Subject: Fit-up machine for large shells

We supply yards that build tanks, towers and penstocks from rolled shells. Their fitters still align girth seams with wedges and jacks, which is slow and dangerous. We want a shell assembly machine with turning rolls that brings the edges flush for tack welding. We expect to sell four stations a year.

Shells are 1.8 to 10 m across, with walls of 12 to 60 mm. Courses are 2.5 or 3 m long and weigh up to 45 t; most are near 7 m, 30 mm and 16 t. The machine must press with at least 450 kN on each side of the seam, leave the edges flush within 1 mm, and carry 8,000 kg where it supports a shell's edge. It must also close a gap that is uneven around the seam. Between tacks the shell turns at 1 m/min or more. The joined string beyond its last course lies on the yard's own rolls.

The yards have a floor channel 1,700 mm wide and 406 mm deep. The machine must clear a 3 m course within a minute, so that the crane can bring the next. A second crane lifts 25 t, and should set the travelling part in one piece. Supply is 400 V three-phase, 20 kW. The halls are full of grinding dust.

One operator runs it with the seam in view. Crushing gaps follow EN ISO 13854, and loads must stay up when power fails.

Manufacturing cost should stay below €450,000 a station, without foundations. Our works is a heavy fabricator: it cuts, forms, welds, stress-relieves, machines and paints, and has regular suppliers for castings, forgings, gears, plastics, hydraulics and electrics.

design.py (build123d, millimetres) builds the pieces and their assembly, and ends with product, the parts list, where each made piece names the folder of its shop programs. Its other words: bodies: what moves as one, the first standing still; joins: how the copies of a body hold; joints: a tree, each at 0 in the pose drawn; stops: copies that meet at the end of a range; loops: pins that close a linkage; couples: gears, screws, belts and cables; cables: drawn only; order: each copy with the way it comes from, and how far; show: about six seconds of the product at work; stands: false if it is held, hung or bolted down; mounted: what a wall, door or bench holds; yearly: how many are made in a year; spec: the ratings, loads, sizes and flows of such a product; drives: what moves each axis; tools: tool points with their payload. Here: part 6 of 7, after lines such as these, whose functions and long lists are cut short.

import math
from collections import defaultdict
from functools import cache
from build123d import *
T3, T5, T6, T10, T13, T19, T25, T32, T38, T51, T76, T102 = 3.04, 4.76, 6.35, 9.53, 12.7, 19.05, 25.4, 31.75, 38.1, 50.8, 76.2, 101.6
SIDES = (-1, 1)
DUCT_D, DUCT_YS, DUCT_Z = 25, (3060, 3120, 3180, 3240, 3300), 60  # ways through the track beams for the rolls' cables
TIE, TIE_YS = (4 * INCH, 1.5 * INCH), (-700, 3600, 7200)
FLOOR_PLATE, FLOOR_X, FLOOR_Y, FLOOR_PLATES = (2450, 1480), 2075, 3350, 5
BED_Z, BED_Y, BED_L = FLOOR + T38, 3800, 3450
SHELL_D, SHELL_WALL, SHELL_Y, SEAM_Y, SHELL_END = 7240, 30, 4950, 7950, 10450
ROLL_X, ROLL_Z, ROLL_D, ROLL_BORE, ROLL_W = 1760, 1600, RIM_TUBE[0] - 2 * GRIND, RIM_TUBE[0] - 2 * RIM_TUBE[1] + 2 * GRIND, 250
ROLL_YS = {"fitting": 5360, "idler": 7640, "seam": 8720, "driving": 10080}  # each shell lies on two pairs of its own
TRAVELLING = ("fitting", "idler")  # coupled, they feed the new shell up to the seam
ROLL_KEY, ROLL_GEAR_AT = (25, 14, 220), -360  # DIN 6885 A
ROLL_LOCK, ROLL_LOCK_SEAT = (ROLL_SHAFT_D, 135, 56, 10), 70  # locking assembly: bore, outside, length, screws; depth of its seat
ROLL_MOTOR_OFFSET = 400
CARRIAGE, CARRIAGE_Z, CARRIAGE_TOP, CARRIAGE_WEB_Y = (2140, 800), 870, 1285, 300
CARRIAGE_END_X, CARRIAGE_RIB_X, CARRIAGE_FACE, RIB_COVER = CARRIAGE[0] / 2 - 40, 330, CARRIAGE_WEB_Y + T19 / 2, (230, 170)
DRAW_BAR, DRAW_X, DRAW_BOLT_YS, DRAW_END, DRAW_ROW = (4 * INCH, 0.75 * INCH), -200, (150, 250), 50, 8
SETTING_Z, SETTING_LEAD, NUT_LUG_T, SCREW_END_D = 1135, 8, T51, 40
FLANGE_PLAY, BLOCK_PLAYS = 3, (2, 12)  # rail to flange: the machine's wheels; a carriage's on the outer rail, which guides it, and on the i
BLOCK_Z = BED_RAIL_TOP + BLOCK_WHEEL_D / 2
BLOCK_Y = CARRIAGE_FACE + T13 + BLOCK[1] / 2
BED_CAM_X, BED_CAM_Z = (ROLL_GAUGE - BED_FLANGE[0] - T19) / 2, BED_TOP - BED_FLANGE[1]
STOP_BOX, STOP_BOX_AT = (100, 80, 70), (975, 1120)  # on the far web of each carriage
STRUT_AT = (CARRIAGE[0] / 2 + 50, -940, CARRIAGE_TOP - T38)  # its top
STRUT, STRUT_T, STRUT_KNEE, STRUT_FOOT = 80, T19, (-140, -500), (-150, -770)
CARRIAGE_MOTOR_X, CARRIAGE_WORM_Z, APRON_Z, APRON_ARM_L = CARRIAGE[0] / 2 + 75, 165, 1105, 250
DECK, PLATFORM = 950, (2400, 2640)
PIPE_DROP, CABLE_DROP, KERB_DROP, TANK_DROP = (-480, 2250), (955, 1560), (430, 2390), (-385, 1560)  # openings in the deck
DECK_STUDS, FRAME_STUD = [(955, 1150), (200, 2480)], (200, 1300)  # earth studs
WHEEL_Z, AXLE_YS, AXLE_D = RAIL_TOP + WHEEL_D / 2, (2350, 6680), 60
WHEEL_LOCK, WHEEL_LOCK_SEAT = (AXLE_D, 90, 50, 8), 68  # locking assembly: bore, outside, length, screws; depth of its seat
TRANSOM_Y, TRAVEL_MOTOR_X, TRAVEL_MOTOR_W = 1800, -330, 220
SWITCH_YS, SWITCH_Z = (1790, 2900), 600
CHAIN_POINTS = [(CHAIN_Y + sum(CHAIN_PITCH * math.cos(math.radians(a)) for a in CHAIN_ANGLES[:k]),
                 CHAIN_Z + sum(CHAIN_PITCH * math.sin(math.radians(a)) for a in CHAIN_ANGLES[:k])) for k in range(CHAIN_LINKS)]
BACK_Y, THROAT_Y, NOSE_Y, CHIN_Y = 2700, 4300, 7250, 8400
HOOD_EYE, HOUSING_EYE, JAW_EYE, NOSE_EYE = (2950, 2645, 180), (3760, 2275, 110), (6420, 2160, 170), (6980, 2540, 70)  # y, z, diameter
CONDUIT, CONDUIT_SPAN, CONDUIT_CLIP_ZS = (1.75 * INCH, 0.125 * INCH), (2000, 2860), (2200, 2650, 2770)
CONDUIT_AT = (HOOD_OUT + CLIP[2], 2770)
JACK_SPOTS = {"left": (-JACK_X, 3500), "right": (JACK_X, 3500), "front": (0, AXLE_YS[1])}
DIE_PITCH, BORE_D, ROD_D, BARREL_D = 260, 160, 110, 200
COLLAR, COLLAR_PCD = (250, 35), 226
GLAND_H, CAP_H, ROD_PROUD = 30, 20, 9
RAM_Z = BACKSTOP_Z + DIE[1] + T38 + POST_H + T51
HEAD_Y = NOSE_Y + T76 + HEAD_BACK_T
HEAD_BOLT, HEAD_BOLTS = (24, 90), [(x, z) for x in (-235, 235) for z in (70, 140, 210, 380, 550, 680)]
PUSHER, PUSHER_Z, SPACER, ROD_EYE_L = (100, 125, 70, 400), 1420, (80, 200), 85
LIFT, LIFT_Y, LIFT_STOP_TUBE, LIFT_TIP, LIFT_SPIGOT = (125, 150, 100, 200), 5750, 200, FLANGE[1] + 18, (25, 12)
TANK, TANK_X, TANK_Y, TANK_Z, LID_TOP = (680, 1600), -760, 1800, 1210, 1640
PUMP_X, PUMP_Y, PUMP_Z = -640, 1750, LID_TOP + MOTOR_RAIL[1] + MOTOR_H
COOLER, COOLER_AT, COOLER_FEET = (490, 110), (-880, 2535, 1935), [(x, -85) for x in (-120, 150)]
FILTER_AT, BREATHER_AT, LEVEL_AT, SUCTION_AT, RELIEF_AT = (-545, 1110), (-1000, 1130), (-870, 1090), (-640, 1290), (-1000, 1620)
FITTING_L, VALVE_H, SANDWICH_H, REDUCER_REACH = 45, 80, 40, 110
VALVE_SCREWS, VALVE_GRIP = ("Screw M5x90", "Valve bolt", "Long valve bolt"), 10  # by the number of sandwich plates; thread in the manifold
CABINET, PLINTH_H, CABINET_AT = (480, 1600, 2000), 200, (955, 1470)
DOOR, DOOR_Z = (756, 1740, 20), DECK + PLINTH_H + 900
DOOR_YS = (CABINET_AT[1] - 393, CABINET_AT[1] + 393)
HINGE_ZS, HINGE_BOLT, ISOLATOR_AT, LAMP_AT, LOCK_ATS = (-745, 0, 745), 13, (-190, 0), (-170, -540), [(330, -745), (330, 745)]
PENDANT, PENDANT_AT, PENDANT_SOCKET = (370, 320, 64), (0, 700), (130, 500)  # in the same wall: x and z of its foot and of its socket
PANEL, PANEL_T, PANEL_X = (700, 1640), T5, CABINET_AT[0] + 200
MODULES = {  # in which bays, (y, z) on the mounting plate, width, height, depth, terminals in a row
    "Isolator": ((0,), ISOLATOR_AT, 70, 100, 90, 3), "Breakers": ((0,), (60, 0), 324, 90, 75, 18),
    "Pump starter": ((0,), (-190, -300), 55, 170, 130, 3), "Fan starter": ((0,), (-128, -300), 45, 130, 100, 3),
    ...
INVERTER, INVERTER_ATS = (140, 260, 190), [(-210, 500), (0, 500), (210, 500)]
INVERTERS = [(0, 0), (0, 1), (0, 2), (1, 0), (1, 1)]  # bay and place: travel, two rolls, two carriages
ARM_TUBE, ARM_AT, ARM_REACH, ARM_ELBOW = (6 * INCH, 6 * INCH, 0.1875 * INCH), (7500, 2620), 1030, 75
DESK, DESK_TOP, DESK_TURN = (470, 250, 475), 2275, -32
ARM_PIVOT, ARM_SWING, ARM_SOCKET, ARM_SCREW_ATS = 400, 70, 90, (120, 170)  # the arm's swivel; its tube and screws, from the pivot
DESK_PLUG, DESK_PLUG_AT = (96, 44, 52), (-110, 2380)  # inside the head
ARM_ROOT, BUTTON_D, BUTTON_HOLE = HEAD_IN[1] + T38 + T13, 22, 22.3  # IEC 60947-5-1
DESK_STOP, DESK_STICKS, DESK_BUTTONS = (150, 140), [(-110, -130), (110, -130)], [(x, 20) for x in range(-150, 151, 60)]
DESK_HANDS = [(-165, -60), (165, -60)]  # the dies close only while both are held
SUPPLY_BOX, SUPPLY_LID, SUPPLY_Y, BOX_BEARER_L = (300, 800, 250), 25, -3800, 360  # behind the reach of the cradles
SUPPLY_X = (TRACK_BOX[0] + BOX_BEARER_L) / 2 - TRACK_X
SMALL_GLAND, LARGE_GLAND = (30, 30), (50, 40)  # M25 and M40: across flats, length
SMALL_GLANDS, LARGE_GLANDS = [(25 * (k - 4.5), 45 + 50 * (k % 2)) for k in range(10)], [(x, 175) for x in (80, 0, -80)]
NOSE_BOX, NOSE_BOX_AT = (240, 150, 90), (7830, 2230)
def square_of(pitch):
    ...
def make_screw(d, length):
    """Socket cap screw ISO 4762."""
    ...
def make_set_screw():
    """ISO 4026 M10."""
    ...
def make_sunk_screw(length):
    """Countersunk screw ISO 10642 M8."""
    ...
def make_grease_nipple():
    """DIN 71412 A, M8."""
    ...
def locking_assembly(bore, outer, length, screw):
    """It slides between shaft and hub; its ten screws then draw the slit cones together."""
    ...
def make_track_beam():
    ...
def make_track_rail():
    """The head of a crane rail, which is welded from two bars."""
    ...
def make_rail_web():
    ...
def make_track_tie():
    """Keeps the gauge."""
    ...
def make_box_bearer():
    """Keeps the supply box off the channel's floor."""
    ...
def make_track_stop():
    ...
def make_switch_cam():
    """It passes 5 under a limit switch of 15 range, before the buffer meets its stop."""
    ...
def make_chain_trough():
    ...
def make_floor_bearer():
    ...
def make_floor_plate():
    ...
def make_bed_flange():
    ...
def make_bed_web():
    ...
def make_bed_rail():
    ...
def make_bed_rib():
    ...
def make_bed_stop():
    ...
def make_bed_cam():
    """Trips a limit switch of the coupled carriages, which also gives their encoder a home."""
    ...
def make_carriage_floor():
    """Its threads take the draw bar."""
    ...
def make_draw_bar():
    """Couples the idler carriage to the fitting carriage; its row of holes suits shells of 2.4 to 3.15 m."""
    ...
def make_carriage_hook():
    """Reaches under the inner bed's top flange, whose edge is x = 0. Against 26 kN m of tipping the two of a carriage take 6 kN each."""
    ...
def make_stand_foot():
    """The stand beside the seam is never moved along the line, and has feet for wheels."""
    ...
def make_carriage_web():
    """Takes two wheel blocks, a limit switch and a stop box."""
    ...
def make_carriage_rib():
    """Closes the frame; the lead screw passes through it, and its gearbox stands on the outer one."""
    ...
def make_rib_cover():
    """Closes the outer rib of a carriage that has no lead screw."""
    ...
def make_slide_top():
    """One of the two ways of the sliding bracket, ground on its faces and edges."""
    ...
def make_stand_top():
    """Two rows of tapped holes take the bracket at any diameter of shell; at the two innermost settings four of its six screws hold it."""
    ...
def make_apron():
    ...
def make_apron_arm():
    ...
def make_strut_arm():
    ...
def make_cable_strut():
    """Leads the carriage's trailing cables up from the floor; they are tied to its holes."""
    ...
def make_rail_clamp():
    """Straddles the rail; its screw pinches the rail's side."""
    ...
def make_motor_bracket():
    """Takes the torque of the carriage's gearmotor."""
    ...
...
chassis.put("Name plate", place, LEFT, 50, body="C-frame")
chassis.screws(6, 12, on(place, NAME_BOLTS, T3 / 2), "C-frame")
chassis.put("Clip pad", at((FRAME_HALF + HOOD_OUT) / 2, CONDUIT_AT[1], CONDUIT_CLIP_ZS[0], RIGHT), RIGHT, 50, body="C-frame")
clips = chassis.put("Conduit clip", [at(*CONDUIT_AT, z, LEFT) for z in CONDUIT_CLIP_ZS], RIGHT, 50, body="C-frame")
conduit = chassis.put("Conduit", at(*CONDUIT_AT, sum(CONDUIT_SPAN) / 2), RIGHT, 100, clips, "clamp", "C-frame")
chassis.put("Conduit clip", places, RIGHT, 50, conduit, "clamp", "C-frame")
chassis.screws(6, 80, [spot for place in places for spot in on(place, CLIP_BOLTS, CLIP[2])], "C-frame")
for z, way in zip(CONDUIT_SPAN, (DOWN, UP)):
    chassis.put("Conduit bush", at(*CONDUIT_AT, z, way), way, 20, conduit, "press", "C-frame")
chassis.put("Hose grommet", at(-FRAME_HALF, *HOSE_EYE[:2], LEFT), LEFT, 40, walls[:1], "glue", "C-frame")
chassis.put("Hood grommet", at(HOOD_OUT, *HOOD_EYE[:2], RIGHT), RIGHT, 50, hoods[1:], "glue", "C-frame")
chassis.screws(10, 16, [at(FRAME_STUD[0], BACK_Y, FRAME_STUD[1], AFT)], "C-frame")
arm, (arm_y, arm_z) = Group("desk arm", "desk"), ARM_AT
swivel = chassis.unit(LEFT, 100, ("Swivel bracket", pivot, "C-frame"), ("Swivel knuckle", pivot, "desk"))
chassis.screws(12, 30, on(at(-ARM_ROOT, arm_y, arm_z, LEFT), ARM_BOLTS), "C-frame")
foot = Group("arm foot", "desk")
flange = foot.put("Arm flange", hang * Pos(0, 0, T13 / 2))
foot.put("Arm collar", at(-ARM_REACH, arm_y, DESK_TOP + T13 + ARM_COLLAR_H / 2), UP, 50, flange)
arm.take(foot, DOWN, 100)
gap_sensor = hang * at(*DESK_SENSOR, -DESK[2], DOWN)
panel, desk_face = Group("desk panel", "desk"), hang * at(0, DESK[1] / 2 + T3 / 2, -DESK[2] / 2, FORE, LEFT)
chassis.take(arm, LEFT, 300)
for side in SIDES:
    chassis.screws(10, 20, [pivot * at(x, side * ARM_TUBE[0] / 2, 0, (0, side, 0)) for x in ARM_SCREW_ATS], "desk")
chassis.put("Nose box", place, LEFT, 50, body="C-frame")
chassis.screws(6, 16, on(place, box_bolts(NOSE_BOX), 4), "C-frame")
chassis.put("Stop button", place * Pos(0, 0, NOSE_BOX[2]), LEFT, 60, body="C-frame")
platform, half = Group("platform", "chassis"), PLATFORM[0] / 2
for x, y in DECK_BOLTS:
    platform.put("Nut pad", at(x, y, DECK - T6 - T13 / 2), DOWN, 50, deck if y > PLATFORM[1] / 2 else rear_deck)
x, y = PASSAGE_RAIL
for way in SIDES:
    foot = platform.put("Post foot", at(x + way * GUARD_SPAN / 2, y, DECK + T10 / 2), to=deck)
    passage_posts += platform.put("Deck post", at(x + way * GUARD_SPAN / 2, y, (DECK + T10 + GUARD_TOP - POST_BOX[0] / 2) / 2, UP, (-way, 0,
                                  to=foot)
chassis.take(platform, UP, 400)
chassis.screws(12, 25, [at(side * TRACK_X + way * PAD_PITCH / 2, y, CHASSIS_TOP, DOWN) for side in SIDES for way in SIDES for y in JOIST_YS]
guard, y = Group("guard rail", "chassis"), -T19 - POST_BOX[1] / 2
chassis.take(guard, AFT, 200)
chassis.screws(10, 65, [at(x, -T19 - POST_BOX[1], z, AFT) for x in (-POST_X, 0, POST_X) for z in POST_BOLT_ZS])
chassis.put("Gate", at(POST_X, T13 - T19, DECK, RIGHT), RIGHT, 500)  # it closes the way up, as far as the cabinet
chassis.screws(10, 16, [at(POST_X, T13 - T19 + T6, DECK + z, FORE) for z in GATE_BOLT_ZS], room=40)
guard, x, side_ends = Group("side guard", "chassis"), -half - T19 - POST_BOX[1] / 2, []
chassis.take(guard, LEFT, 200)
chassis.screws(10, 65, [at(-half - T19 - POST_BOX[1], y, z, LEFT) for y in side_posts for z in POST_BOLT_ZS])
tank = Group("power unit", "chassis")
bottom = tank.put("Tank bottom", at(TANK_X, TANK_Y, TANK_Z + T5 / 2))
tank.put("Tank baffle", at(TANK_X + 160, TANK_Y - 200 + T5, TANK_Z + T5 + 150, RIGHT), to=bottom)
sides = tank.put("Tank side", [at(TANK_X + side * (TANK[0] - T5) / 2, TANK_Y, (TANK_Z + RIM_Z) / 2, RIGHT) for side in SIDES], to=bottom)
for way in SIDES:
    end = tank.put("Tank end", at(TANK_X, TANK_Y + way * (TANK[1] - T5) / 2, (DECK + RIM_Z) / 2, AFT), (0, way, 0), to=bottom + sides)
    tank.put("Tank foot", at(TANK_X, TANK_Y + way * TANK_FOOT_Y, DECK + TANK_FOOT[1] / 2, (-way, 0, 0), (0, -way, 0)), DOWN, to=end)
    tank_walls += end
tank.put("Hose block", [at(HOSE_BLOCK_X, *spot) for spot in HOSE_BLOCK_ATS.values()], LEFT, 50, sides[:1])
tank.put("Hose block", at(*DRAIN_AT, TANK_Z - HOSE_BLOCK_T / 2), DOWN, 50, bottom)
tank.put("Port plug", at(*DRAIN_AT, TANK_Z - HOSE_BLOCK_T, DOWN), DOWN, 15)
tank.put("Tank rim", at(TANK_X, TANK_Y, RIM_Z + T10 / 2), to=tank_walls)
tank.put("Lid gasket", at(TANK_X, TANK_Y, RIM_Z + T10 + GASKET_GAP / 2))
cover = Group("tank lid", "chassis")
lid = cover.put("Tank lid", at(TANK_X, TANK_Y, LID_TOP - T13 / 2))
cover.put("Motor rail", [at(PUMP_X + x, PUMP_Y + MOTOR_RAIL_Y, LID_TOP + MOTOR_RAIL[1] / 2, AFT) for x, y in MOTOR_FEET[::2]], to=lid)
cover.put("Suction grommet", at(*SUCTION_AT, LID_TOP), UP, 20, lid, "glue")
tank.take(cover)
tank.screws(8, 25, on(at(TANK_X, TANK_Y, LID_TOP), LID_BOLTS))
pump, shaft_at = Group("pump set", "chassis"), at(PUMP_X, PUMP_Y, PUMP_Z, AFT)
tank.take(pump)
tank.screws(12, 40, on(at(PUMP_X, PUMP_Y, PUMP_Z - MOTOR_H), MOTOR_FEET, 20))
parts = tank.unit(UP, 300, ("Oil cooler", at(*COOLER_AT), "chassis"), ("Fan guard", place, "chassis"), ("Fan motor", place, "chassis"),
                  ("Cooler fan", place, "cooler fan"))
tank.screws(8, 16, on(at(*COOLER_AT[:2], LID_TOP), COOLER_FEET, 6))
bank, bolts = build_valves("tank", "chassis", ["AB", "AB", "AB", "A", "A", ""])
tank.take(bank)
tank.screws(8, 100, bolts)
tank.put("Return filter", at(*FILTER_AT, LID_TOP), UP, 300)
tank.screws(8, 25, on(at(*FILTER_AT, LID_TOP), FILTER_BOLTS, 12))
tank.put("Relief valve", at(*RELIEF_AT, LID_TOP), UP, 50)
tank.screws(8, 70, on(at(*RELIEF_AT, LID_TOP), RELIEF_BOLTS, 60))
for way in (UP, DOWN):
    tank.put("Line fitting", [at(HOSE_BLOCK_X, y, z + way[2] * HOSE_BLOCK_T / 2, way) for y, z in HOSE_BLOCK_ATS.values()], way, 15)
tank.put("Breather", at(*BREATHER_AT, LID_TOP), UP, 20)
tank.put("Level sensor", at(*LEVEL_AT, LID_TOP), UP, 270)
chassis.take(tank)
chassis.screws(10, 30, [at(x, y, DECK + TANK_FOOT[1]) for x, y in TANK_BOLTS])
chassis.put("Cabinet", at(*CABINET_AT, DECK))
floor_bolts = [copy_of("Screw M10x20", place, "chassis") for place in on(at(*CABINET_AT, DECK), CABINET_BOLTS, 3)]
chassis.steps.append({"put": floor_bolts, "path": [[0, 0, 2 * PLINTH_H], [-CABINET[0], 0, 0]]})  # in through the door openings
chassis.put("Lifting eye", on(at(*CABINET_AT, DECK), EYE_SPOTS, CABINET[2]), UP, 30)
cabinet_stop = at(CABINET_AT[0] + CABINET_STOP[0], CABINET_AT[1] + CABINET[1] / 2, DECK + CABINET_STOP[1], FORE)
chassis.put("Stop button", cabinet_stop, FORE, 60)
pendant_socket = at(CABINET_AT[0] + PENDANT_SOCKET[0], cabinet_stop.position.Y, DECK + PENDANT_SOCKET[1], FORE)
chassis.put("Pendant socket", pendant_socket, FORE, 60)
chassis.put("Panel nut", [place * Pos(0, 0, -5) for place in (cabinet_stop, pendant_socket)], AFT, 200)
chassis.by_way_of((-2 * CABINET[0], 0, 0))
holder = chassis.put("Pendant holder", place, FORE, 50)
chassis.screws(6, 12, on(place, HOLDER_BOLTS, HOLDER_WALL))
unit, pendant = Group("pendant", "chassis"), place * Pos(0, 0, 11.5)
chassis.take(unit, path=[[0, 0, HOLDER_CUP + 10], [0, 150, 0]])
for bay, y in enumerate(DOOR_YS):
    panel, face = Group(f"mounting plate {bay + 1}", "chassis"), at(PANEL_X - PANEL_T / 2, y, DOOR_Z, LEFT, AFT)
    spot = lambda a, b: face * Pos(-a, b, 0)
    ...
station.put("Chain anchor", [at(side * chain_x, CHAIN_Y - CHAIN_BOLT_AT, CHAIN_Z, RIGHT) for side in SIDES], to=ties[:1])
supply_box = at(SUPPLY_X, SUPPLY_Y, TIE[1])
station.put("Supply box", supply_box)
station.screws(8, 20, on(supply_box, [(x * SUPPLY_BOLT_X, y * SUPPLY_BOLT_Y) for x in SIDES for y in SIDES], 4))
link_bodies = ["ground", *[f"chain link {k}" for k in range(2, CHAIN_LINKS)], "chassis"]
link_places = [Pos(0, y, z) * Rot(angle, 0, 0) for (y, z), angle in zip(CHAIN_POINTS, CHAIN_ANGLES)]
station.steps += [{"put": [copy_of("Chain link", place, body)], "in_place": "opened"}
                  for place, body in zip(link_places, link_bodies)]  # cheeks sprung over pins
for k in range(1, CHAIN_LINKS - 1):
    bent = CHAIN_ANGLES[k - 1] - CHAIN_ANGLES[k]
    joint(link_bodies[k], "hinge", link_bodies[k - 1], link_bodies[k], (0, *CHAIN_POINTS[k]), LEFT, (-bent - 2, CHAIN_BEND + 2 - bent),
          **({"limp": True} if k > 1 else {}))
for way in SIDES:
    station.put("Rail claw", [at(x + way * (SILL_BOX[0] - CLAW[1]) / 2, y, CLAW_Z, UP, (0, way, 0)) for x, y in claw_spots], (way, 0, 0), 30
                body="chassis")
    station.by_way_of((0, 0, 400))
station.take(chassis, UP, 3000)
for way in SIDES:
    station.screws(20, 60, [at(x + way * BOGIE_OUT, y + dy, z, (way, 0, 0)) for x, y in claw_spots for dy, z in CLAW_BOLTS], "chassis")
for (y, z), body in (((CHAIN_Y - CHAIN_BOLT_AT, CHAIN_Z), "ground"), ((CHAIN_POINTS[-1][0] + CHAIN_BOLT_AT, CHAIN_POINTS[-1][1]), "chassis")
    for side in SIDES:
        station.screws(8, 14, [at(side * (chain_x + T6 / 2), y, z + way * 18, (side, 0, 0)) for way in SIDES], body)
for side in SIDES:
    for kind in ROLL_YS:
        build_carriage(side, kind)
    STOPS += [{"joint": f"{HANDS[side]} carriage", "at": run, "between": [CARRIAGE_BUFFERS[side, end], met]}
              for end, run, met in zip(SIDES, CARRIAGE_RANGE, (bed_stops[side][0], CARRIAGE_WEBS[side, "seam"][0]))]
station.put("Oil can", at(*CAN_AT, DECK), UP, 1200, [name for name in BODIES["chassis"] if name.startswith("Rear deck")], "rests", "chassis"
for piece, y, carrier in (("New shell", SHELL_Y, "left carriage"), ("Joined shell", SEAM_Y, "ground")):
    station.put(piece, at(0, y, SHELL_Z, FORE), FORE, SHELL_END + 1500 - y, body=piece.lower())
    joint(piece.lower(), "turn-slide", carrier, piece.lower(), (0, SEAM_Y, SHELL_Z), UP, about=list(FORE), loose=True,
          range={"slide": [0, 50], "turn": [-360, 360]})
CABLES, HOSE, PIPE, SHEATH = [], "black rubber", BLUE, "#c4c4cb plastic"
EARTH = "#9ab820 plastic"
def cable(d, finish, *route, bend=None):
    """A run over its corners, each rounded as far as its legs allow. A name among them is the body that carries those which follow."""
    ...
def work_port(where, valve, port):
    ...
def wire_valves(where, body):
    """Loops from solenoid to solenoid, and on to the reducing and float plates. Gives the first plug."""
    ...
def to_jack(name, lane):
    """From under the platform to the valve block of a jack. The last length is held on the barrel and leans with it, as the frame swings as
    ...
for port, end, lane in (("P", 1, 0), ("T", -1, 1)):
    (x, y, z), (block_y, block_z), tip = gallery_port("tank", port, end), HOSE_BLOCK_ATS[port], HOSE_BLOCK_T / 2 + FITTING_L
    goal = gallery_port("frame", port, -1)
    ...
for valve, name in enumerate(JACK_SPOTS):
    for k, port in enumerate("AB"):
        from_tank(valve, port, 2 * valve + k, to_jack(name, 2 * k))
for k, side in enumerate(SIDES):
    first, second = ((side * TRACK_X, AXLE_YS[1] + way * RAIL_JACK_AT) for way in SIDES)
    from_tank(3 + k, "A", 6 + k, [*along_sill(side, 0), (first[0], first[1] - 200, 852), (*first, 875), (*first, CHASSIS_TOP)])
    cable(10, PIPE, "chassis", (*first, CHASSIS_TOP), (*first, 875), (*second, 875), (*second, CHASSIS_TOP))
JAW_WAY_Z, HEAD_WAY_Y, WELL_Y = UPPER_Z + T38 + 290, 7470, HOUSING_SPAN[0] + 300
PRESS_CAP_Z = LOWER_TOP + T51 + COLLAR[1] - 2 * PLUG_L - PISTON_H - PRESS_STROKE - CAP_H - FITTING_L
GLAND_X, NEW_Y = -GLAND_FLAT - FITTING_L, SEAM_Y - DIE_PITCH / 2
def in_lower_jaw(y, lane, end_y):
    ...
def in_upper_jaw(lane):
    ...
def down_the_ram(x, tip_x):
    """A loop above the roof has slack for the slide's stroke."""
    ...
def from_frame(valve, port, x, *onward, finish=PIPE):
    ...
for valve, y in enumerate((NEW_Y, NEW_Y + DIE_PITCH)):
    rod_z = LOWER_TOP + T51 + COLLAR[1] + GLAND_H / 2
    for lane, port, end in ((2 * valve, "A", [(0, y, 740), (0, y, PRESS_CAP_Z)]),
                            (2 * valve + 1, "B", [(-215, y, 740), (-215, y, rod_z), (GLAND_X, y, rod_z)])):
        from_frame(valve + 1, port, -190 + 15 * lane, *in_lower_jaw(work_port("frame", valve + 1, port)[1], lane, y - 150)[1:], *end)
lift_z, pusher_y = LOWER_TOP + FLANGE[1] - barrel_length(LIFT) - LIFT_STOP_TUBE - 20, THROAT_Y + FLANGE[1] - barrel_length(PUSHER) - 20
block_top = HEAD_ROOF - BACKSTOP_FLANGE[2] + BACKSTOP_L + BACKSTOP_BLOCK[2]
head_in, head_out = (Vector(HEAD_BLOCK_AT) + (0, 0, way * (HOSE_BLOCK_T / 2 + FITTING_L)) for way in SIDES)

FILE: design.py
for k, (port, way) in enumerate(zip("AB", SIDES)):
    route = in_lower_jaw(work_port("frame", 3, port)[1], 4 + k, LIFT_Y - 200)[1:]
    from_frame(3, port, -130 + 15 * k, *route, (*route[-1][:2], lift_z - 90), (0, LIFT_Y + way * 30, lift_z - 90), (0, LIFT_Y + way * 30, lift_z))
    x = -230 + 20 * k
    from_frame(0, port, x, (x, work_port("frame", 0, port)[1], PUSHER_Z), (way * 30, pusher_y - 150, PUSHER_Z), (way * 30, pusher_y, PUSHER_Z))
    rise = lambda valve: [(x, work_port("frame", valve, port)[1], 1600), (in_upper_jaw(2 * valve - 8 + k)[0][0], WELL_Y, 1750),
                          *in_upper_jaw(2 * valve - 8 + k)]
    # The backstop's lines leave the head through its right cheek, and loop over into the valve block.
    (hole_y, hole_z), out, y = (ARM_AT[0] + 12 * way, ARM_AT[1]), 280 - 10 * way, SEAM_Y + 20 * way
    over = [(in_upper_jaw(k)[0][0], HEAD_WAY_Y, 2360 - 10 * way), (135, hole_y, 2360 - 10 * way), (135, hole_y, hole_z), (out, hole_y, hole_z),
            (out, y, hole_z), (out, y, block_top + 65), (0, y, block_top + 65), (0, y, block_top)]
    from_frame(4, port, x, *rise(4), *over, finish=HOSE)
    under = [(-10, HEAD_WAY_Y, 1790), (head_in.X + 12, HEAD_WAY_Y, 1790), (head_in.X + 12, head_in.Y, 1790), head_in - (0, 0, 60), head_in]
    from_frame(5, port, x, *rise(5), *(down_the_ram(-30, 0) if port == "A" else under))
rod_z = RAM_Z - T51 - COLLAR[1] - GLAND_H / 2
cable(16, HOSE, "C-frame", head_out, head_out + (0, 0, 60), head_out + (-140, 0, 60), head_out + (-140, 0, -140), "backstop",
      (head_out.X - 140, NEW_Y, rod_z), (GLAND_X, NEW_Y, rod_z))

PLATE_X, LOOM_X = PANEL_X - PANEL_T / 2, PANEL_X - 250


def terminal(name, row, offset=0):
    """On the upper (1) or lower (-1) row of a device on the mounting plates; an inverter is named by its number."""
    if name in MODULES:
        bays, (y, z), _, height, depth, _ = MODULES[name]
        return PLATE_X - depth + 20, DOOR_YS[bays[0]] + y + offset, DOOR_Z + z + row * 0.375 * height
    bay, k = INVERTERS[name]
    return PLATE_X - INVERTER[2], DOOR_YS[bay] + INVERTER_ATS[k][0] + offset, DOOR_Z + INVERTER_ATS[k][1] - 100


def panel_wire(d, start, end):
    cable(d, HOSE, "chassis", start, (LOOM_X, *start[1:]), (LOOM_X, *end[1:]), end)


def field_side(name, offset):
    """Where a cable from outside meets a row of terminals."""
    return Vector(terminal(name, -1, offset)) + (15, 0, -MODULES[name][3] / 8)


MAINS, STRIP, CONTROL = "Mains terminals", "Terminal strip", "Control terminals"
panel_wire(16, terminal(MAINS, 1), terminal("Isolator", -1, -22))
panel_wire(16, terminal("Isolator", 1), terminal("Breakers", 1, -140))
for k, (name, d) in enumerate((("Pump starter", 12), ("Fan starter", 8), ("Drive contactors", 10), ("Power supply", 8))):
    panel_wire(d, terminal("Breakers", -1, -135 + 54 * k), terminal(name, 1))
panel_wire(10, terminal("Drive contactors", -1, -30), terminal("Motor breakers", -1, -90))
for k in range(len(INVERTERS)):
    panel_wire(8, terminal("Motor breakers", 1, 45 * k - 90), terminal(k, -1, -40))
    panel_wire(8, terminal(k, -1, 0), terminal(STRIP, 1, 40 * k - 60))
    panel_wire(5, terminal("PLC", 1, 20 * k - 50), terminal(k, -1, 40))
panel_wire(12, terminal("Pump starter", -1), terminal(STRIP, 1, -160))
panel_wire(8, terminal("Fan starter", -1), terminal(STRIP, 1, -110))
panel_wire(8, terminal("Drive contactors", -1, 48), terminal("Setting contactors", 1))
panel_wire(8, terminal("Setting contactors", -1), terminal(STRIP, 1, 150))
panel_wire(6, terminal("Power supply", -1), terminal("Branch fuses", 1))
for k, name in enumerate(("Safety relay", "PLC", "Valve driver", "Input module")):
    panel_wire(5, terminal("Branch fuses", -1, 18 * k - 27), terminal(name, 1, 15))
    panel_wire(10, terminal(name, -1), terminal(CONTROL, 1, 110 * k - 160))
for source, name, offset in (("Safety relay", "Drive contactors", 45), ("Safety relay", "Pump starter", 20), ("Safety relay", "Valve driver", 60),
    ("PLC", "Fan starter", 15), ("PLC", "Setting contactors", 60), ("PLC", "Valve driver", -60), ("PLC", "Input module", -40)):
    panel_wire(5, terminal(source, 1, -15), terminal(name, 1, offset))
start, end = (cabinet_stop * Pos(0, 0, -45)).position, terminal("Safety relay", -1, 15)
cable(5, HOSE, "chassis", start, (start.X, end[1], start.Z), (LOOM_X, *end[1:]), end)
start, end = (pendant_socket * Pos(0, 0, -45)).position, terminal(CONTROL, -1, 220)
cable(10, HOSE, "chassis", start, start - (0, 50, 0), (start.X - 50, *end[1:]), end)
start, end = (pendant * Pos(0, 0, PENDANT[2] / 2)).position, (pendant_socket * Pos(0, 0, 60)).position
cable(16, HOSE, "chassis", start, (start.X, start.Y, DECK + 60), (end.X, end.Y + 90, DECK + 60), end + (0, 90, 0), end)
start, end = (CABINET_AT[0] - CABINET[0] / 2 + 45, DOOR_YS[0] + LAMP_AT[0], DOOR_Z - LAMP_AT[1]), terminal("Branch fuses", 1, 27)
panel_wire(5, start, end)
for y in DOOR_YS:  # earth straps of the doors
    front, edge, z = CABINET_AT[0] - CABINET[0] / 2, y - DOOR[0] / 2, DOOR_Z - 600
    cable(5, EARTH, "chassis", (front + 2, edge + 70, z), (front + 75, edge + 70, z), (front + 75, edge - 12, z), (front + DOOR[2], edge - 12, z))
# Earth comes to a stud in the deck; a strap carries it past the jacks' ball joints to the C-frame.
start, (cabinet_stud, deck_stud) = field_side(MAINS, -24), DECK_STUDS
cable(8, EARTH, "chassis", start, (start.X, start.Y, 1280), (*cabinet_stud, 1080), (*cabinet_stud, DECK + 10))
cable(8, EARTH, "chassis", (*deck_stud, DECK + 10), (*deck_stud, 1560), "C-frame", (FRAME_STUD[0], BACK_Y - 100, 1560),
      (FRAME_STUD[0], BACK_Y - 100, FRAME_STUD[1]), (FRAME_STUD[0], BACK_Y - 10, FRAME_STUD[1]))
LANES = [0, 0]


def field_cable(d, finish, terminals, x, *onward, bend=None):
    """From its terminals through the plinth, and across under the deck as far as x. A corner with two numbers keeps the lane's y."""
    bay = MODULES[terminals][0][0]
    lane = LANES[bay]
    LANES[bay] += 1
    start = field_side(terminals, 0 if terminals == MAINS else 34 * lane - 210)
    drop_x = CABLE_DROP[0] + 60 * bay - 10
    y = CABLE_DROP[1] - 100 + 16 * lane
    z = 880 + 30 * bay
    onward = [(c[0], y, c[1]) if isinstance(c, tuple) and len(c) == 2 else c for c in onward]
    cable(d, finish, "chassis", start, (start.X, start.Y, 1280), (drop_x, y, 1080), (drop_x, y, z), (x, y, z), *onward, bend=bend)


def from_gland(spot, size, lane_x):
    """Out of the supply box, and down into a lane on the channel's floor before the cradles pass over it."""
    tip = (supply_box * Pos(spot[0], SUPPLY_BOX[1] / 2 + size[1], spot[1])).position
    return [tip, tip + (0, 5 * size[0], 0), Vector(lane_x, tip.Y + 13 * size[0], DUCT_Z)]


def through_chain(x, k):
    """Out of the chain's fixed end, the cable turns back beside the trough."""
    links = [item for body, place in zip(link_bodies[::-1], link_places[::-1]) for item in (body, (place * Pos(x, 0, 0)).position)]
    turn_y, lane_x = TIE_YS[0] + 150 + 35 * k, -212 - 26 * k
    return [(x, 640), (x, 2070, 640), (x, 2070, CHAIN_POINTS[-1][1]), *links, (x, TIE_YS[0] - TIE[0], DUCT_Z), (x, turn_y, DUCT_Z),
            (lane_x, turn_y, DUCT_Z), *from_gland(LARGE_GLANDS[k], LARGE_GLAND, lane_x)[::-1]]


def through_conduit(k):
    """Up from the deck in a slack loop, and over the conduit's top into the housing."""
    a, b = square_of(16)[k]
    (x, y), (drop_x, drop_y), eye_y = (CONDUIT_AT[0] + a, CONDUIT_AT[1] + b), (KERB_DROP[0] + a, KERB_DROP[1] + b), HOOD_EYE[0] + 14 * k - 10
    return [(drop_x, 650), (drop_x, 2150 + b, 650), (drop_x, 2150 + b, 890 + b), (drop_x, drop_y, 890 + b), (drop_x, drop_y, 1350 + b),
            (drop_x, 2960 + b, 1350 + b), "C-frame", (x + 40, 2960 + b, 1700),
            (x, y, 1850), (x, y, CONDUIT_SPAN[1] + 60), (x + 25, eye_y, CONDUIT_SPAN[1] + 60), (x + 25, eye_y, HOOD_EYE[1]),
            (10 + 20 * k, eye_y + 30, HOOD_EYE[1])]


for k, (d, terminals, x) in enumerate(((24, MAINS, -60), (24, STRIP, 0), (18, CONTROL, 60))):
    field_cable(d, HOSE, terminals, x, *through_chain(x, k))
field_cable(14, HOSE, STRIP, -222, (-222, 655), (-222, 1990, 655), (-222, 1990, WHEEL_Z + 20))
field_cable(8, HOSE, CONTROL, TRAVEL_MOTOR_X, (TRAVEL_MOTOR_X, WHEEL_Z - 25), (TRAVEL_MOTOR_X, AXLE_YS[0] - 750, WHEEL_Z - 25))
for k, y in enumerate(SWITCH_YS):
    field_cable(6, HOSE, CONTROL, -772, (-772, 740 + 20 * k), (-772, y, 740 + 20 * k), (-772, y, SWITCH_Z - 12))
for name in JACK_SPOTS:
    route = to_jack(name, 1)
    field_cable(6, HOSE, CONTROL, route[0][0], (route[0][0], 660), (route[0][0], 2100, 660), (route[0][0], 2100, 808), *route[1:])
x = TANK_DROP[0]
field_cable(16, HOSE, STRIP, x, (x, 2060), (PUMP_X, PUMP_Y + 145, 2060), (PUMP_X, PUMP_Y + 145, PUMP_Z + 165))
field_cable(9, PIPE, STRIP, x, (x, 1670), (x, 2290, 1670), (COOLER_AT[0], 2290, 1670), (COOLER_AT[0], 2290, COOLER_AT[2]),
            (COOLER_AT[0], COOLER_AT[1] - COOLER[1] / 2 - 135, COOLER_AT[2]))
field_cable(6, PIPE, CONTROL, x, (x, 1700), (x, FILTER_AT[1], 1700), (x, FILTER_AT[1], 1880), (FILTER_AT[0] + 68, FILTER_AT[1], 1880))
cable(6, PIPE, "chassis", (FILTER_AT[0] - 68, FILTER_AT[1], 1800), (*LEVEL_AT, 1800), (*LEVEL_AT, LID_TOP + 70))
plug = wire_valves("tank", "chassis")
field_cable(20, HOSE, CONTROL, x, (x, 1070), (-800, 1700, 1070), (-1190, 2200, 1010), (-1300, 2290, 1380), (-1170, 2250, 1650), (-1140, 2230, 1930),
            (*plug[:2], 1930), plug, bend=200)
plug = wire_valves("frame", "C-frame")
route = through_conduit(0)
field_cable(14, SHEATH, CONTROL, route[0][0], *route, (*route[-1][:2], 1620), (*plug[:2], 1520), plug)
route, tip = through_conduit(1), (pusher_sensor * Pos(0, 0, FITTING_L)).position
field_cable(7, SHEATH, CONTROL, route[0][0], *route, (*route[-1][:2], 1700), tip + (0, -200, 60), tip - (0, 60, 0), tip)
cable(7, SHEATH, "C-frame", tip, tip - (0, 60, 0), (-100, tip.Y - 200, 1500), (-100, 2990, 1500), *in_lower_jaw(2990, 6, NEW_Y - 150),
      (-50, NEW_Y, 760), (-50, NEW_Y, PRESS_CAP_Z))
cable(7, SHEATH, "C-frame", *[(-50, y, z) for y, z in ((NEW_Y, PRESS_CAP_Z), (NEW_Y, 775), (NEW_Y + DIE_PITCH, 775),
    (NEW_Y + DIE_PITCH, PRESS_CAP_Z))])
devices = [desk_face * Pos(*spot, T3 / 2 - 45) for spot in (DESK_STOP, *DESK_BUTTONS[::-1], *DESK_STICKS, *DESK_HANDS)]
behind = lambda place: (place * Pos(0, 0, -35)).position
route, (x, z), (length, _, height) = through_conduit(2), DESK_PLUG_AT, DESK_PLUG
socket_y, plug_y = HEAD_Y + 0.6 * height, HEAD_Y + 1.5 * height
field_cable(12, SHEATH, CONTROL, route[0][0], *route, (*route[-1][:2], JAW_WAY_Z), (50, socket_y, JAW_WAY_Z),
            (50, socket_y, z - 2 * length), (x, socket_y, z - 1.5 * length), (x, socket_y, z - length / 2))
cable(12, SHEATH, "C-frame", (x, plug_y, z + length / 2), (x, plug_y, ARM_AT[1] - 80), (x, *ARM_AT), (70 - ARM_PIVOT, *ARM_AT),
      "desk", (-70 - ARM_PIVOT, *ARM_AT), (-ARM_REACH, *ARM_AT), (-ARM_REACH, ARM_AT[0], DESK_TOP - 90), behind(devices[0]), devices[0].position)
for a, b in zip(devices, devices[1:] + [gap_sensor * Pos(0, 0, -45)]):
    cable(5, SHEATH, "desk", a.position, behind(a), behind(b), b.position)
route, box = through_conduit(3), (-ARM_ROOT - 30, NOSE_BOX_AT[0] - 60)
field_cable(9, SHEATH, CONTROL, route[0][0], *route, (*route[-1][:2], JAW_WAY_Z), (70, HEAD_WAY_Y, JAW_WAY_Z), (70, HEAD_WAY_Y, 1770),
            (box[0], HEAD_WAY_Y, 1770), (*box, 1770), (*box, NOSE_BOX_AT[1] - NOSE_BOX[1] / 2))
cable(6, SHEATH, "C-frame", (*box, NOSE_BOX_AT[1] + NOSE_BOX[1] / 2), (*box, 2490), (-80, 7640, 2490), (-80, 7640, 2700), *down_the_ram(0, -50)[1:])
tip = (backstop_sensor * Pos(0, 0, FITTING_L)).position
cable(6, SHEATH, "C-frame", (box[0], tip.Y - 50, NOSE_BOX_AT[1] + NOSE_BOX[1] / 2), (box[0], tip.Y - 50, 2450), (-150, tip.Y, 2520),
      (-150, tip.Y, tip.Z), tip)

for side in SIDES:
    body, y, lying = f"{HANDS[side]} carriage", ROLL_YS["fitting"], BED_Z + 8
    strut_x, strut_y, strut_z = ROLL_X + STRUT_AT[0], y + STRUT_AT[1] + STRUT_T / 2 + 7, STRUT_AT[2]
    web, under = CARRIAGE_FACE, CARRIAGE_Z - 25
    stop_box = lambda kind, dx: (side * (ROLL_X + STOP_BOX_AT[0] + dx), ROLL_YS[kind] + web + STOP_BOX[2] / 2, STOP_BOX_AT[1] - STOP_BOX[0] / 2)
    outs, floors = [side * (2690 + 25 * k) for k in range(len(DUCT_YS))], []
    for k, (out, duct) in enumerate(zip(outs, DUCT_YS)):
        x = SUPPLY_X + side * (82 - 18 * k)
        floors.append(["ground", *from_gland(SMALL_GLANDS[::-side][k], SMALL_GLAND, x), (x, duct, DUCT_Z), (side * 830, duct, DUCT_Z),
                       (side * 1000, duct, 8), (out, duct, 8), (out, duct, lying), (out, FLOOR_Y + 100, lying)])
    # Three cables trail behind the fitting carriage: to its two gearmotors and to its stop box. A limit switch joins in there, and
    # another at the idler's stop box, whose cable is tied along the draw bar.
    motor, screw = (side * (ROLL_X + CARRIAGE_MOTOR_X), y - BLOCK_Y - 230, BLOCK_Z + 300), (side * (ROLL_X + CARRIAGE_END_X + 110), y - 68, SETTING_Z)
    box = stop_box("fitting", 20)
    for k in range(3):
        up = lambda dx, dz: (side * (strut_x + dx + 22 * k - 22), strut_y, strut_z + dz)
        last = ([up(0, -15), (*motor[:2], strut_z - 15), motor], [up(0, -15), (side * 2860, 5090, strut_z - 15), (screw[0], 5180, SETTING_Z), screw],
                [(*box[:2], under - 60), box])[k]
        foot = up(STRUT_FOOT[0], 0)[0]
        cable(11, HOSE, *floors[k], (outs[k], 4300, lying), (outs[k], 6200, lying), body, (foot + side * 130, 6200, lying),
              (foot + side * 130, 4750, lying), (foot, strut_y, lying + 10), up(*STRUT_KNEE), *last)
    link = []
    for end, kind in zip(SIDES, TRAVELLING):
        box, x, lane = stop_box(kind, -22), side * (ROLL_X + BED_CAM_X), ROLL_YS[kind] + 180 + 20 * end
        cable(6, HOSE, body, box, (*box[:2], under), (box[0], lane, under), (x, lane, under), (x, ROLL_YS[kind] + end * web, under))
        box, x, lane = stop_box(kind, 0), side * (ROLL_X + DRAW_X + DRAW_BAR[0] / 2 + 5), lane - 40 * end
        link += [box, (*box[:2], under), (box[0], lane, under), (x, lane, under)][::-end]
    cable(9, HOSE, body, *link)
    first, onward, second = stop_box("seam", -15), stop_box("seam", 15), stop_box("driving", 15)
    cable(9, HOSE, *floors[3], (outs[3], 7000, lying), (*first[:2], lying), first)
    cable(9, HOSE, "ground", onward, (*onward[:2], lying), (*second[:2], lying), second)
    box = (side * (ROLL_X + ROLL_MOTOR_OFFSET + 170), ROLL_YS["driving"] + ROLL_GEAR_AT - 240, ROLL_Z)
    cable(14, HOSE, *floors[4], (outs[4], 9650, lying), (outs[4], 9650, 1330), (box[0] + side * 120, *box[1:]), box)

def copies(name, piece):
    return [place * piece for place in PLACES[name]]


if __name__ == "__main__":
    assembly = Compound(children=[
        *copies("Track tie", make_track_tie()),  # Track tie
        *copies("Box bearer", make_box_bearer()),  # Box bearer
        *copies("Chain trough", make_chain_trough()),  # Chain trough
        *copies("Track beam", make_track_beam()),  # Track beam
        *copies("Track rail", make_track_rail()),  # Track rail
        *copies("Track stop", make_track_stop()),  # Track stop
        *copies("Switch cam", make_switch_cam()),  # Switch cam
        *copies("Floor bearer", make_floor_bearer()),  # Floor bearer
        *copies("Floor plate", make_floor_plate()),  # Floor plate
        *copies("Bed flange", make_bed_flange()),  # Bed flange
        *copies("Bed web", make_bed_web()),  # Bed web
        *copies("Bed rib", make_bed_rib()),  # Bed rib
        *copies("Bed rail", make_bed_rail()),  # Bed rail
        *copies("Bed stop", make_bed_stop()),  # Bed stop
        *copies("Sill", make_sill()),  # Sill
        *copies("Bogie cheek", make_bogie_cheek()),  # Bogie cheek
        *copies("Rear bogie top", make_rear_bogie_top()),  # Rear bogie top
        *copies("Buffer plate", make_buffer_plate()),  # Buffer plate
        *copies("Platform arm", make_platform_arm()),  # Platform arm
        *copies("Platform pad", make_platform_pad()),  # Platform pad
        *copies("Front bogie top", make_front_bogie_top()),  # Front bogie top
        *copies("Drag post", make_drag_post()),  # Drag post
        *copies("Gusset", make_gusset()),  # Gusset
        *copies("Transom", make_transom()),  # Transom
        *copies("Torque arm", make_torque_arm()),  # Torque arm
        *copies("Chain hanger", make_chain_hanger()),  # Chain hanger
        *copies("Cradle floor", make_cradle_floor()),  # Cradle floor
        *copies("Rear cradle", make_rear_cradle()),  # Rear cradle
        *copies("Front cradle", make_front_cradle()),  # Front cradle
        *copies("Wheel", make_wheel()),  # Wheel
        *copies("Wheel bearing housing", make_wheel_bearing_housing()),  # Wheel bearing housing
        *copies("Wheel bearing insert", make_wheel_bearing_insert()),  # Wheel bearing insert
        *copies("Screw M16x45", make_screw(16, 45)),  # Screw M16x45
        *copies("Travel gearmotor", make_travel_gearmotor()),  # Travel gearmotor
        *copies("Travel gear output", make_travel_gear_output()),  # Travel gear output
        *copies("Drive axle", make_drive_axle()),  # Drive axle
        *copies("Stub axle", make_stub_axle()),  # Stub axle
        *copies("Rail jack barrel", make_rail_jack_barrel()),  # Rail jack barrel
        *copies("Rail jack rod", make_rail_jack_rod()),  # Rail jack rod
        *copies("Screw M12x45", make_screw(12, 45)),  # Screw M12x45
        *copies("Buffer", make_buffer()),  # Buffer
        *copies("Limit switch", make_limit_switch()),  # Limit switch
        *copies("Screw M5x20", make_screw(5, 20)),  # Screw M5x20
        *copies("Jack barrel", make_jack_barrel()),  # Jack barrel
        *copies("Jack rod", make_jack_rod()),  # Jack rod
        *copies("Jack ball", make_ball()),  # Jack ball
        *copies("Fork pin", make_fork_pin()),  # Fork pin
        *copies("Circlip", make_circlip()),  # Circlip
        *copies("Rear keel", make_rear_keel()),  # Rear keel
        *copies("Front keel", make_front_keel()),  # Front keel
        *copies("Lower diaphragm", make_lower_diaphragm()),  # Lower diaphragm
        *copies("Heavy diaphragm", make_heavy_diaphragm()),  # Heavy diaphragm
        *copies("Rear lower web", make_rear_lower_web()),  # Rear lower web
        *copies("Front lower web", make_front_lower_web()),  # Front lower web
        *copies("Rear table", make_rear_table()),  # Rear table
        *copies("Front table", make_front_table()),  # Front table
        *copies("Press rib", make_press_rib()),  # Press rib
        *copies("Throat plate", make_throat_plate()),  # Throat plate
        *copies("Left housing side", make_left_housing_side()),  # Left housing side
        *copies("Right housing side", make_right_housing_side()),  # Right housing side
        *copies("Housing diaphragm", make_housing_diaphragm()),  # Housing diaphragm
        *copies("Hood side", make_hood_side()),  # Hood side
        *copies("Hood diaphragm", make_hood_diaphragm()),  # Hood diaphragm
        *copies("Crest stay", make_crest_stay()),  # Crest stay
        *copies("Housing back", make_housing_back()),  # Housing back
        *copies("Housing roof", make_housing_roof()),  # Housing roof
        *copies("Jaw sole", make_jaw_sole()),  # Jaw sole
        *copies("Root diaphragm", make_root_diaphragm()),  # Root diaphragm
        *copies("Middle diaphragm", make_middle_diaphragm()),  # Middle diaphragm
        *copies("Nose diaphragm", make_nose_diaphragm()),  # Nose diaphragm
        *copies("Jaw web", make_jaw_web()),  # Jaw web
        *copies("Jaw crest", make_jaw_crest()),  # Jaw crest
        *copies("Crest doubler", make_crest_doubler()),  # Crest doubler
        *copies("Screw M10x12", make_screw(10, 12)),  # Screw M10x12
        *copies("Nose plate", make_nose_plate()),  # Nose plate
        *copies("Nose rib", make_nose_rib()),  # Nose rib
        *copies("Shear key", make_shear_key()),  # Shear key
        *copies("Outrigger", make_outrigger()),  # Outrigger
        *copies("Stay ear", make_stay_ear()),  # Stay ear
        *copies("Drag link", make_drag_link()),  # Drag link
        *copies("Link eye", make_link_eye()),  # Link eye
        *copies("Link bearing ring", make_ball_ring()),  # Link bearing ring
        *copies("Link bearing ball", make_ball()),  # Link bearing ball
        *copies("Side stay", make_side_stay()),  # Side stay
        *copies("Seat plate", make_seat_plate()),  # Seat plate
        *copies("Press barrel", make_press_barrel()),  # Press barrel
        *copies("Press piston", make_press_piston()),  # Press piston
        *copies("Piston seal", make_piston_seal()),  # Piston seal
        *copies("Press gland", make_press_gland()),  # Press gland
        *copies("Rod seal", make_rod_seal()),  # Rod seal
        *copies("Wiper", make_wiper()),  # Wiper
        *copies("O-ring", make_o_ring()),  # O-ring
        *copies("Press cap", make_press_cap()),  # Press cap
        *copies("Fitting", make_fitting()),  # Fitting
        *copies("Pressure sensor", make_pressure_sensor()),  # Pressure sensor
        *copies("Screw M10x50", make_screw(10, 50)),  # Screw M10x50
        *copies("Bolster", make_bolster()),  # Bolster
        *copies("Guide pin", make_guide_pin()),  # Guide pin
        *copies("Die", make_die()),  # Die
        *copies("Screw M16x80", make_screw(16, 80)),  # Screw M16x80
        *copies("Screw M12x70", make_screw(12, 70)),  # Screw M12x70
        *copies("Head back", make_head_back()),  # Head back
        *copies("Head bolt", make_screw(*HEAD_BOLT)),  # Head bolt
        *copies("Head cheek", make_head_cheek()),  # Head cheek
        *copies("Head wall", make_head_wall()),  # Head wall
        *copies("Head roof", make_head_roof()),  # Head roof
        *copies("Liner screw", make_sunk_screw(25)),  # Liner screw
        *copies("Backstop barrel", make_backstop_barrel()),  # Backstop barrel
        *copies("Backstop rod", make_backstop_rod()),  # Backstop rod
        *copies("Screw M20x90", make_screw(20, 90)),  # Screw M20x90
        *copies("Ram crown", make_ram_crown()),  # Ram crown
        *copies("Ram end", make_ram_end()),  # Ram end
        *copies("Ram side", make_ram_side()),  # Ram side
        *copies("Screw M16x100", make_screw(16, 100)),  # Screw M16x100
        *copies("Adjuster barrel", make_adjuster_barrel()),  # Adjuster barrel
        *copies("Adjuster piston", make_adjuster_piston()),  # Adjuster piston
        *copies("Backstop post", make_backstop_post()),  # Backstop post
        *copies("Pusher barrel", make_pusher_barrel()),  # Pusher barrel
        *copies("Pusher rod", make_pusher_rod()),  # Pusher rod
        *copies("Screw M16x55", make_screw(16, 55)),  # Screw M16x55
        *copies("Spacer rod", make_spacer_rod()),  # Spacer rod
        *copies("Push plate", make_push_plate()),  # Push plate
        *copies("Lift barrel", make_lift_barrel()),  # Lift barrel
        *copies("Lift rod", make_lift_rod()),  # Lift rod
        *copies("Lift base", make_lift_base()),  # Lift base
        *copies("Rocker side", make_rocker_side()),  # Rocker side
        *copies("Rocker end", make_rocker_end()),  # Rocker end
        *copies("Rocker bush", make_rocker_bush()),  # Rocker bush
        *copies("Lift roller", make_lift_roller()),  # Lift roller
        *copies("Lift bush", make_lift_bush()),  # Lift bush
        *copies("Manifold", make_manifold()),  # Manifold
        *copies("Valve", make_valve()),  # Valve
        *copies("Screw M5x90", make_screw(5, 90)),  # Screw M5x90
        *copies("Port plug", make_port_plug()),  # Port plug
        *copies("Screw M8x100", make_screw(8, 100)),  # Screw M8x100
        *copies("Hatch", make_hatch()),  # Hatch
        *copies("Screw M8x20", make_screw(8, 20)),  # Screw M8x20
        *copies("Name plate", make_name_plate()),  # Name plate
        *copies("Screw M6x12", make_screw(6, 12)),  # Screw M6x12
        *copies("Conduit clip", make_conduit_clip()),  # Conduit clip
        *copies("Clip pad", make_clip_pad()),  # Clip pad
        *copies("Conduit", make_conduit()),  # Conduit
        *copies("Screw M6x80", make_screw(6, 80)),  # Screw M6x80
        *copies("Conduit bush", make_conduit_bush()),  # Conduit bush
        *copies("Hose grommet", make_hose_grommet()),  # Hose grommet
        *copies("Hood grommet", make_hood_grommet()),  # Hood grommet
        *copies("Screw M10x16", make_screw(10, 16)),  # Screw M10x16
        *copies("Arm flange", make_arm_flange()),  # Arm flange
        *copies("Arm beam", make_arm_beam()),  # Arm beam
        *copies("Arm elbow", make_arm_elbow()),  # Arm elbow
        *copies("Arm drop", make_arm_drop()),  # Arm drop
        *copies("Arm collar", make_arm_collar()),  # Arm collar
        *copies("Desk socket", make_desk_socket()),  # Desk socket
        *copies("Desk plug", make_desk_plug()),  # Desk plug
        *copies("Desk housing", make_desk_housing()),  # Desk housing
        *copies("Screw M12x25", make_screw(12, 25)),  # Screw M12x25
        *copies("Desk panel", make_desk_panel()),  # Desk panel
        *copies("Stop button", make_stop_button()),  # Stop button
        *copies("Panel nut", make_panel_nut()),  # Panel nut
        *copies("Joystick", make_joystick()),  # Joystick
        *copies("Push button", make_push_button()),  # Push button
        *copies("Hand button", make_hand_button()),  # Hand button
        *copies("Screw M12x30", make_screw(12, 30)),  # Screw M12x30
        *copies("Nose box", make_nose_box()),  # Nose box
        *copies("Screw M6x16", make_screw(6, 16)),  # Screw M6x16
        *copies("Rear edge", make_rear_edge()),  # Rear edge
        *copies("Side edge", make_side_edge()),  # Side edge
        *copies("Joist", make_joist()),  # Joist
        *copies("Edge cap", make_edge_cap()),  # Edge cap
        *copies("Post shelf", make_post_shelf()),  # Post shelf
        *copies("Post pad", make_post_pad()),  # Post pad
        *copies("Rear deck", make_rear_deck()),  # Rear deck
        *copies("Front deck", make_front_deck()),  # Front deck
        *copies("Kerb", make_kerb()),  # Kerb
        *copies("Nut pad", make_nut_pad()),  # Nut pad
        *copies("Wide grommet", deck_grommet("Wide grommet")),  # Wide grommet
        *copies("Long grommet", deck_grommet("Long grommet")),  # Long grommet
        *copies("Short grommet", deck_grommet("Short grommet")),  # Short grommet
        *copies("Hand rail", make_hand_rail()),  # Hand rail
        *copies("Middle post", make_middle_post()),  # Middle post
        *copies("Post sleeve", make_post_sleeve()),  # Post sleeve
        *copies("Corner post", make_corner_post()),  # Corner post
        *copies("Knee rail", make_knee_rail()),  # Knee rail
        *copies("Short hand rail", make_short_hand_rail()),  # Short hand rail
        *copies("Short knee rail", make_short_knee_rail()),  # Short knee rail
        *copies("Deck post", make_deck_post()),  # Deck post
        *copies("Post foot", make_post_foot()),  # Post foot
        *copies("Rear toe plate", make_rear_toe_plate()),  # Rear toe plate
        *copies("Side toe plate", make_side_toe_plate()),  # Side toe plate
        *copies("Gate", make_gate()),  # Gate
        *copies("Screw M10x65", make_screw(10, 65)),  # Screw M10x65

        *copies("Tank bottom", make_tank_bottom()),  # Tank bottom
        *copies("Tank baffle", make_tank_baffle()),  # Tank baffle
        *copies("Tank side", make_tank_side()),  # Tank side
        *copies("Tank end", make_tank_end()),  # Tank end
        *copies("Tank foot", make_tank_foot()),  # Tank foot
        *copies("Hose block", make_hose_block()),  # Hose block
        *copies("Tank rim", make_tank_rim()),  # Tank rim
        *copies("Lid gasket", make_lid_gasket()),  # Lid gasket
        *copies("Tank lid", make_tank_lid()),  # Tank lid
        *copies("Motor rail", make_motor_rail()),  # Motor rail
        *copies("Suction grommet", make_suction_grommet()),  # Suction grommet
        *copies("Screw M8x25", make_screw(8, 25)),  # Screw M8x25
        *copies("Pump motor", make_pump_motor()),  # Pump motor
        *copies("Pump rotor", make_pump_rotor()),  # Pump rotor
        *copies("Pump coupling", make_pump_coupling()),  # Pump coupling
        *copies("Bell housing", make_bell_housing()),  # Bell housing
        *copies("Screw M16x40", make_screw(16, 40)),  # Screw M16x40
        *copies("Pump", make_pump()),  # Pump
        *copies("Pump shaft", make_pump_shaft()),  # Pump shaft
        *copies("Screw M12x35", make_screw(12, 35)),  # Screw M12x35
        *copies("Screw M12x40", make_screw(12, 40)),  # Screw M12x40
        *copies("Oil cooler", make_oil_cooler()),  # Oil cooler
        *copies("Fan guard", make_fan_guard()),  # Fan guard
        *copies("Fan motor", make_fan_motor()),  # Fan motor
        *copies("Cooler fan", make_cooler_fan()),  # Cooler fan
        *copies("Screw M8x16", make_screw(8, 16)),  # Screw M8x16
        *copies("Unloading valve", make_valve()),  # Unloading valve
        *copies("Return filter", make_return_filter()),  # Return filter
        *copies("Relief valve", make_relief_valve()),  # Relief valve
        *copies("Screw M8x70", make_screw(8, 70)),  # Screw M8x70
        *copies("Breather", make_breather()),  # Breather
        *copies("Level sensor", make_level_sensor()),  # Level sensor
        *copies("Screw M10x30", make_screw(10, 30)),  # Screw M10x30
        *copies("Cabinet", make_cabinet()),  # Cabinet
        *copies("Pendant", make_pendant()),  # Pendant
        *copies("Pendant holder", make_pendant_holder()),  # Pendant holder
        *copies("Pendant socket", make_pendant_socket()),  # Pendant socket
        *copies("Screw M10x20", make_screw(10, 20)),  # Screw M10x20
        *copies("Lifting eye", make_lifting_eye()),  # Lifting eye
        *copies("Mounting plate", make_mounting_plate()),  # Mounting plate
        *copies("DIN rail", make_din_rail()),  # DIN rail
        *copies("Screw M5x8", make_screw(5, 8)),  # Screw M5x8
        *copies("Isolator", rail_module("Isolator")),  # Isolator
        *copies("Breakers", rail_module("Breakers")),  # Breakers
        *copies("Pump starter", rail_module("Pump starter")),  # Pump starter
        *copies("Fan starter", rail_module("Fan starter")),  # Fan starter
        *copies("Drive contactors", rail_module("Drive contactors")),  # Drive contactors
        *copies("Setting contactors", rail_module("Setting contactors")),  # Setting contactors
        *copies("Terminal strip", rail_module("Terminal strip")),  # Terminal strip
        *copies("Mains terminals", rail_module("Mains terminals")),  # Mains terminals
        *copies("Control terminals", rail_module("Control terminals")),  # Control terminals
        *copies("Inverter", make_inverter()),  # Inverter
        *copies("Switch door", make_switch_door()),  # Switch door
        *copies("Door hinge", make_door_hinge()),  # Door hinge
        *copies("Screw M6x20", make_screw(6, 20)),  # Screw M6x20
        *copies("Isolator handle", make_isolator_handle()),  # Isolator handle
        *copies("Power supply", rail_module("Power supply")),  # Power supply
        *copies("Safety relay", rail_module("Safety relay")),  # Safety relay
        *copies("PLC", rail_module("PLC")),  # PLC
        *copies("Valve driver", rail_module("Valve driver")),  # Valve driver
        *copies("Input module", rail_module("Input module")),  # Input module
        *copies("Plain door", make_plain_door()),  # Plain door
        *copies("Chain anchor", make_chain_anchor()),  # Chain anchor
        *copies("Supply box", make_supply_box()),  # Supply box
        *copies("Chain link", make_chain_link()),  # Chain link
        *copies("Screw M8x14", make_screw(8, 14)),  # Screw M8x14
        *copies("Carriage floor", make_carriage_floor()),  # Carriage floor
        *copies("Carriage hook", make_carriage_hook()),  # Carriage hook
        *copies("Stand foot", make_stand_foot()),  # Stand foot
        *copies("Draw bar", make_draw_bar()),  # Draw bar
        *copies("Screw M16x35", make_screw(16, 35)),  # Screw M16x35
        *copies("Rib cover", make_rib_cover()),  # Rib cover
        *copies("Screw M16x25", make_screw(16, 25)),  # Screw M16x25
        *copies("Carriage rib", make_carriage_rib()),  # Carriage rib
        *copies("Carriage web", make_carriage_web()),  # Carriage web
        *copies("Slide top", make_slide_top()),  # Slide top
        *copies("Apron arm", make_apron_arm()),  # Apron arm
        *copies("Apron", make_apron()),  # Apron
        *copies("Strut arm", make_strut_arm()),  # Strut arm
        *copies("Cable strut", make_cable_strut()),  # Cable strut
        *copies("Motor bracket", make_motor_bracket()),  # Motor bracket
        *copies("Wheel block", make_wheel_block()),  # Wheel block
        *copies("Block wheel", make_block_wheel(BLOCK_PLAYS[0])),  # Block wheel
        *copies("Wide block wheel", make_block_wheel(BLOCK_PLAYS[1])),  # Wide block wheel
        *copies("Slide base", make_slide_base()),  # Slide base
        *copies("Short cheek", make_short_cheek()),  # Short cheek
        *copies("Cheek tie", make_cheek_tie()),  # Cheek tie
        *copies("Nut lug", make_nut_lug()),  # Nut lug
        *copies("Idler hub", make_idler_hub()),  # Idler hub
        *copies("Roller web", make_roller_web()),  # Roller web
        *copies("Roller rim", make_roller_rim()),  # Roller rim
        *copies("Roller bearing outer", make_roller_bearing_outer()),  # Roller bearing outer
        *copies("Roller bearing inner", make_roller_bearing_inner()),  # Roller bearing inner
        *copies("Roller spacer", make_roller_spacer()),  # Roller spacer
        *copies("Roller axle", make_roller_axle()),  # Roller axle
        *copies("Keeper", make_keeper()),  # Keeper
        *copies("Hex shaft", make_hex_shaft()),  # Hex shaft
        *copies("Carriage gearmotor", make_carriage_gearmotor()),  # Carriage gearmotor
        *copies("Carriage gear output", make_carriage_gear_output()),  # Carriage gear output
        *copies("Gib", make_gib()),  # Gib
        *copies("Setting gearbox", make_setting_gearbox()),  # Setting gearbox
        *copies("Lead screw", make_lead_screw()),  # Lead screw
        *copies("Lead nut", make_lead_nut()),  # Lead nut
        *copies("Screw M10x40", make_screw(10, 40)),  # Screw M10x40
        *copies("Stand top", make_stand_top()),  # Stand top
        *copies("Rail clamp", make_rail_clamp()),  # Rail clamp
        *copies("Stand base", make_stand_base()),  # Stand base
        *copies("Long cheek", make_long_cheek()),  # Long cheek
        *copies("Screw M20x55", make_screw(20, 55)),  # Screw M20x55
        *copies("Screw M16x50", make_screw(16, 50)),  # Screw M16x50
        *copies("Drive cheek", make_drive_cheek()),  # Drive cheek
        *copies("Torque post", make_torque_post()),  # Torque post
        *copies("Drive hub", make_drive_hub()),  # Drive hub
        *copies("Roller shaft", make_roller_shaft()),  # Roller shaft
        *copies("Roller key", make_roller_key()),  # Roller key
        *copies("Shaft bearing housing", make_shaft_bearing_housing()),  # Shaft bearing housing
        *copies("Shaft bearing insert", make_shaft_bearing_insert()),  # Shaft bearing insert
        *copies("Screw M20x50", make_screw(20, 50)),  # Screw M20x50
        *copies("Roll gearmotor", make_roll_gearmotor()),  # Roll gearmotor
        *copies("Roll gear output", make_roll_gear_output()),  # Roll gear output
        *copies("Rail web", make_rail_web()),  # Rail web
        *copies("Bed cam", make_bed_cam()),  # Bed cam
        *copies("Bearing stop", make_bearing_stop()),  # Bearing stop
        *copies("Fork", make_fork()),  # Fork
        *copies("Wheel spacer", make_wheel_spacer()),  # Wheel spacer
        *copies("Rail claw", make_rail_claw()),  # Rail claw
        *copies("Screw M20x60", make_screw(20, 60)),  # Screw M20x60
        *copies("Stay post", make_stay_post()),  # Stay post
        *copies("Guide ring", make_guide_ring()),  # Guide ring
        *copies("Back-up ring", make_back_up_ring()),  # Back-up ring
        *copies("Long shim", make_long_shim()),  # Long shim
        *copies("Long liner", make_long_liner()),  # Long liner
        *copies("Grease nipple", make_grease_nipple()),  # Grease nipple
        *copies("Rod eye", make_rod_eye()),  # Rod eye
        *copies("Sled sole", make_sled_sole()),  # Sled sole
        *copies("Sled cheek", make_sled_cheek()),  # Sled cheek
        *copies("Sled roof", make_sled_roof()),  # Sled roof
        *copies("Sled pad", make_sled_pad()),  # Sled pad
        *copies("Sled lip", make_sled_lip()),  # Sled lip
        *copies("Lift lug", make_lift_lug()),  # Lift lug
        *copies("Lift axle", make_lift_axle()),  # Lift axle
        *copies("Relief plate", make_relief_plate()),  # Relief plate
        *copies("Reducing plate", make_reducing_plate()),  # Reducing plate
        *copies("Float plate", make_float_plate()),  # Float plate
        *copies("Line fitting", make_line_fitting()),  # Line fitting
        *copies("Swivel bracket", make_swivel_bracket()),  # Swivel bracket
        *copies("Swivel knuckle", make_swivel_knuckle()),  # Swivel knuckle
        *copies("Gap sensor", make_gap_sensor()),  # Gap sensor
        *copies("Door lock", make_door_lock()),  # Door lock
        *copies("Pilot lamp", make_pilot_lamp()),  # Pilot lamp
        *copies("Stop box", make_stop_box()),  # Stop box
        *copies("Screw bearing", make_screw_bearing()),  # Screw bearing
        *copies("Wheel lock", locking_assembly(*WHEEL_LOCK)),  # Wheel lock
        *copies("Roller lock", locking_assembly(*ROLL_LOCK)),  # Roller lock
        *copies("Rod eye ball", make_ball()),  # Rod eye ball
        *copies("Ram screw", make_sunk_screw(40)),  # Ram screw
        *copies("Branch fuses", rail_module("Branch fuses")),  # Branch fuses
        *copies("Motor breakers", rail_module("Motor breakers")),  # Motor breakers
        *copies("Valve bolt", make_screw(5, VALVE_H + SANDWICH_H + VALVE_GRIP)),  # Valve bolt
        *copies("Long valve bolt", make_screw(5, VALVE_H + 2 * SANDWICH_H + VALVE_GRIP)),  # Long valve bolt
        *copies("Set screw", make_set_screw()),  # Set screw
        *copies("Screw M12x60", make_screw(12, 60)),  # Screw M12x60
        *copies("Screw M12x100", make_screw(12, 100)),  # Screw M12x100
        *copies("Screw M16x65", make_screw(16, 65)),  # Screw M16x65
        *copies("Screw M16x90", make_screw(16, 90)),  # Screw M16x90
        *copies("Oil can", make_oil_can()),  # Oil can
        *copies("New shell", make_new_shell()),  # New shell
        *copies("Joined shell", make_joined_shell()),  # Joined shell
    ])

# ================================================================ product
S355, S235 = "structural steel S355", "mild steel S235"
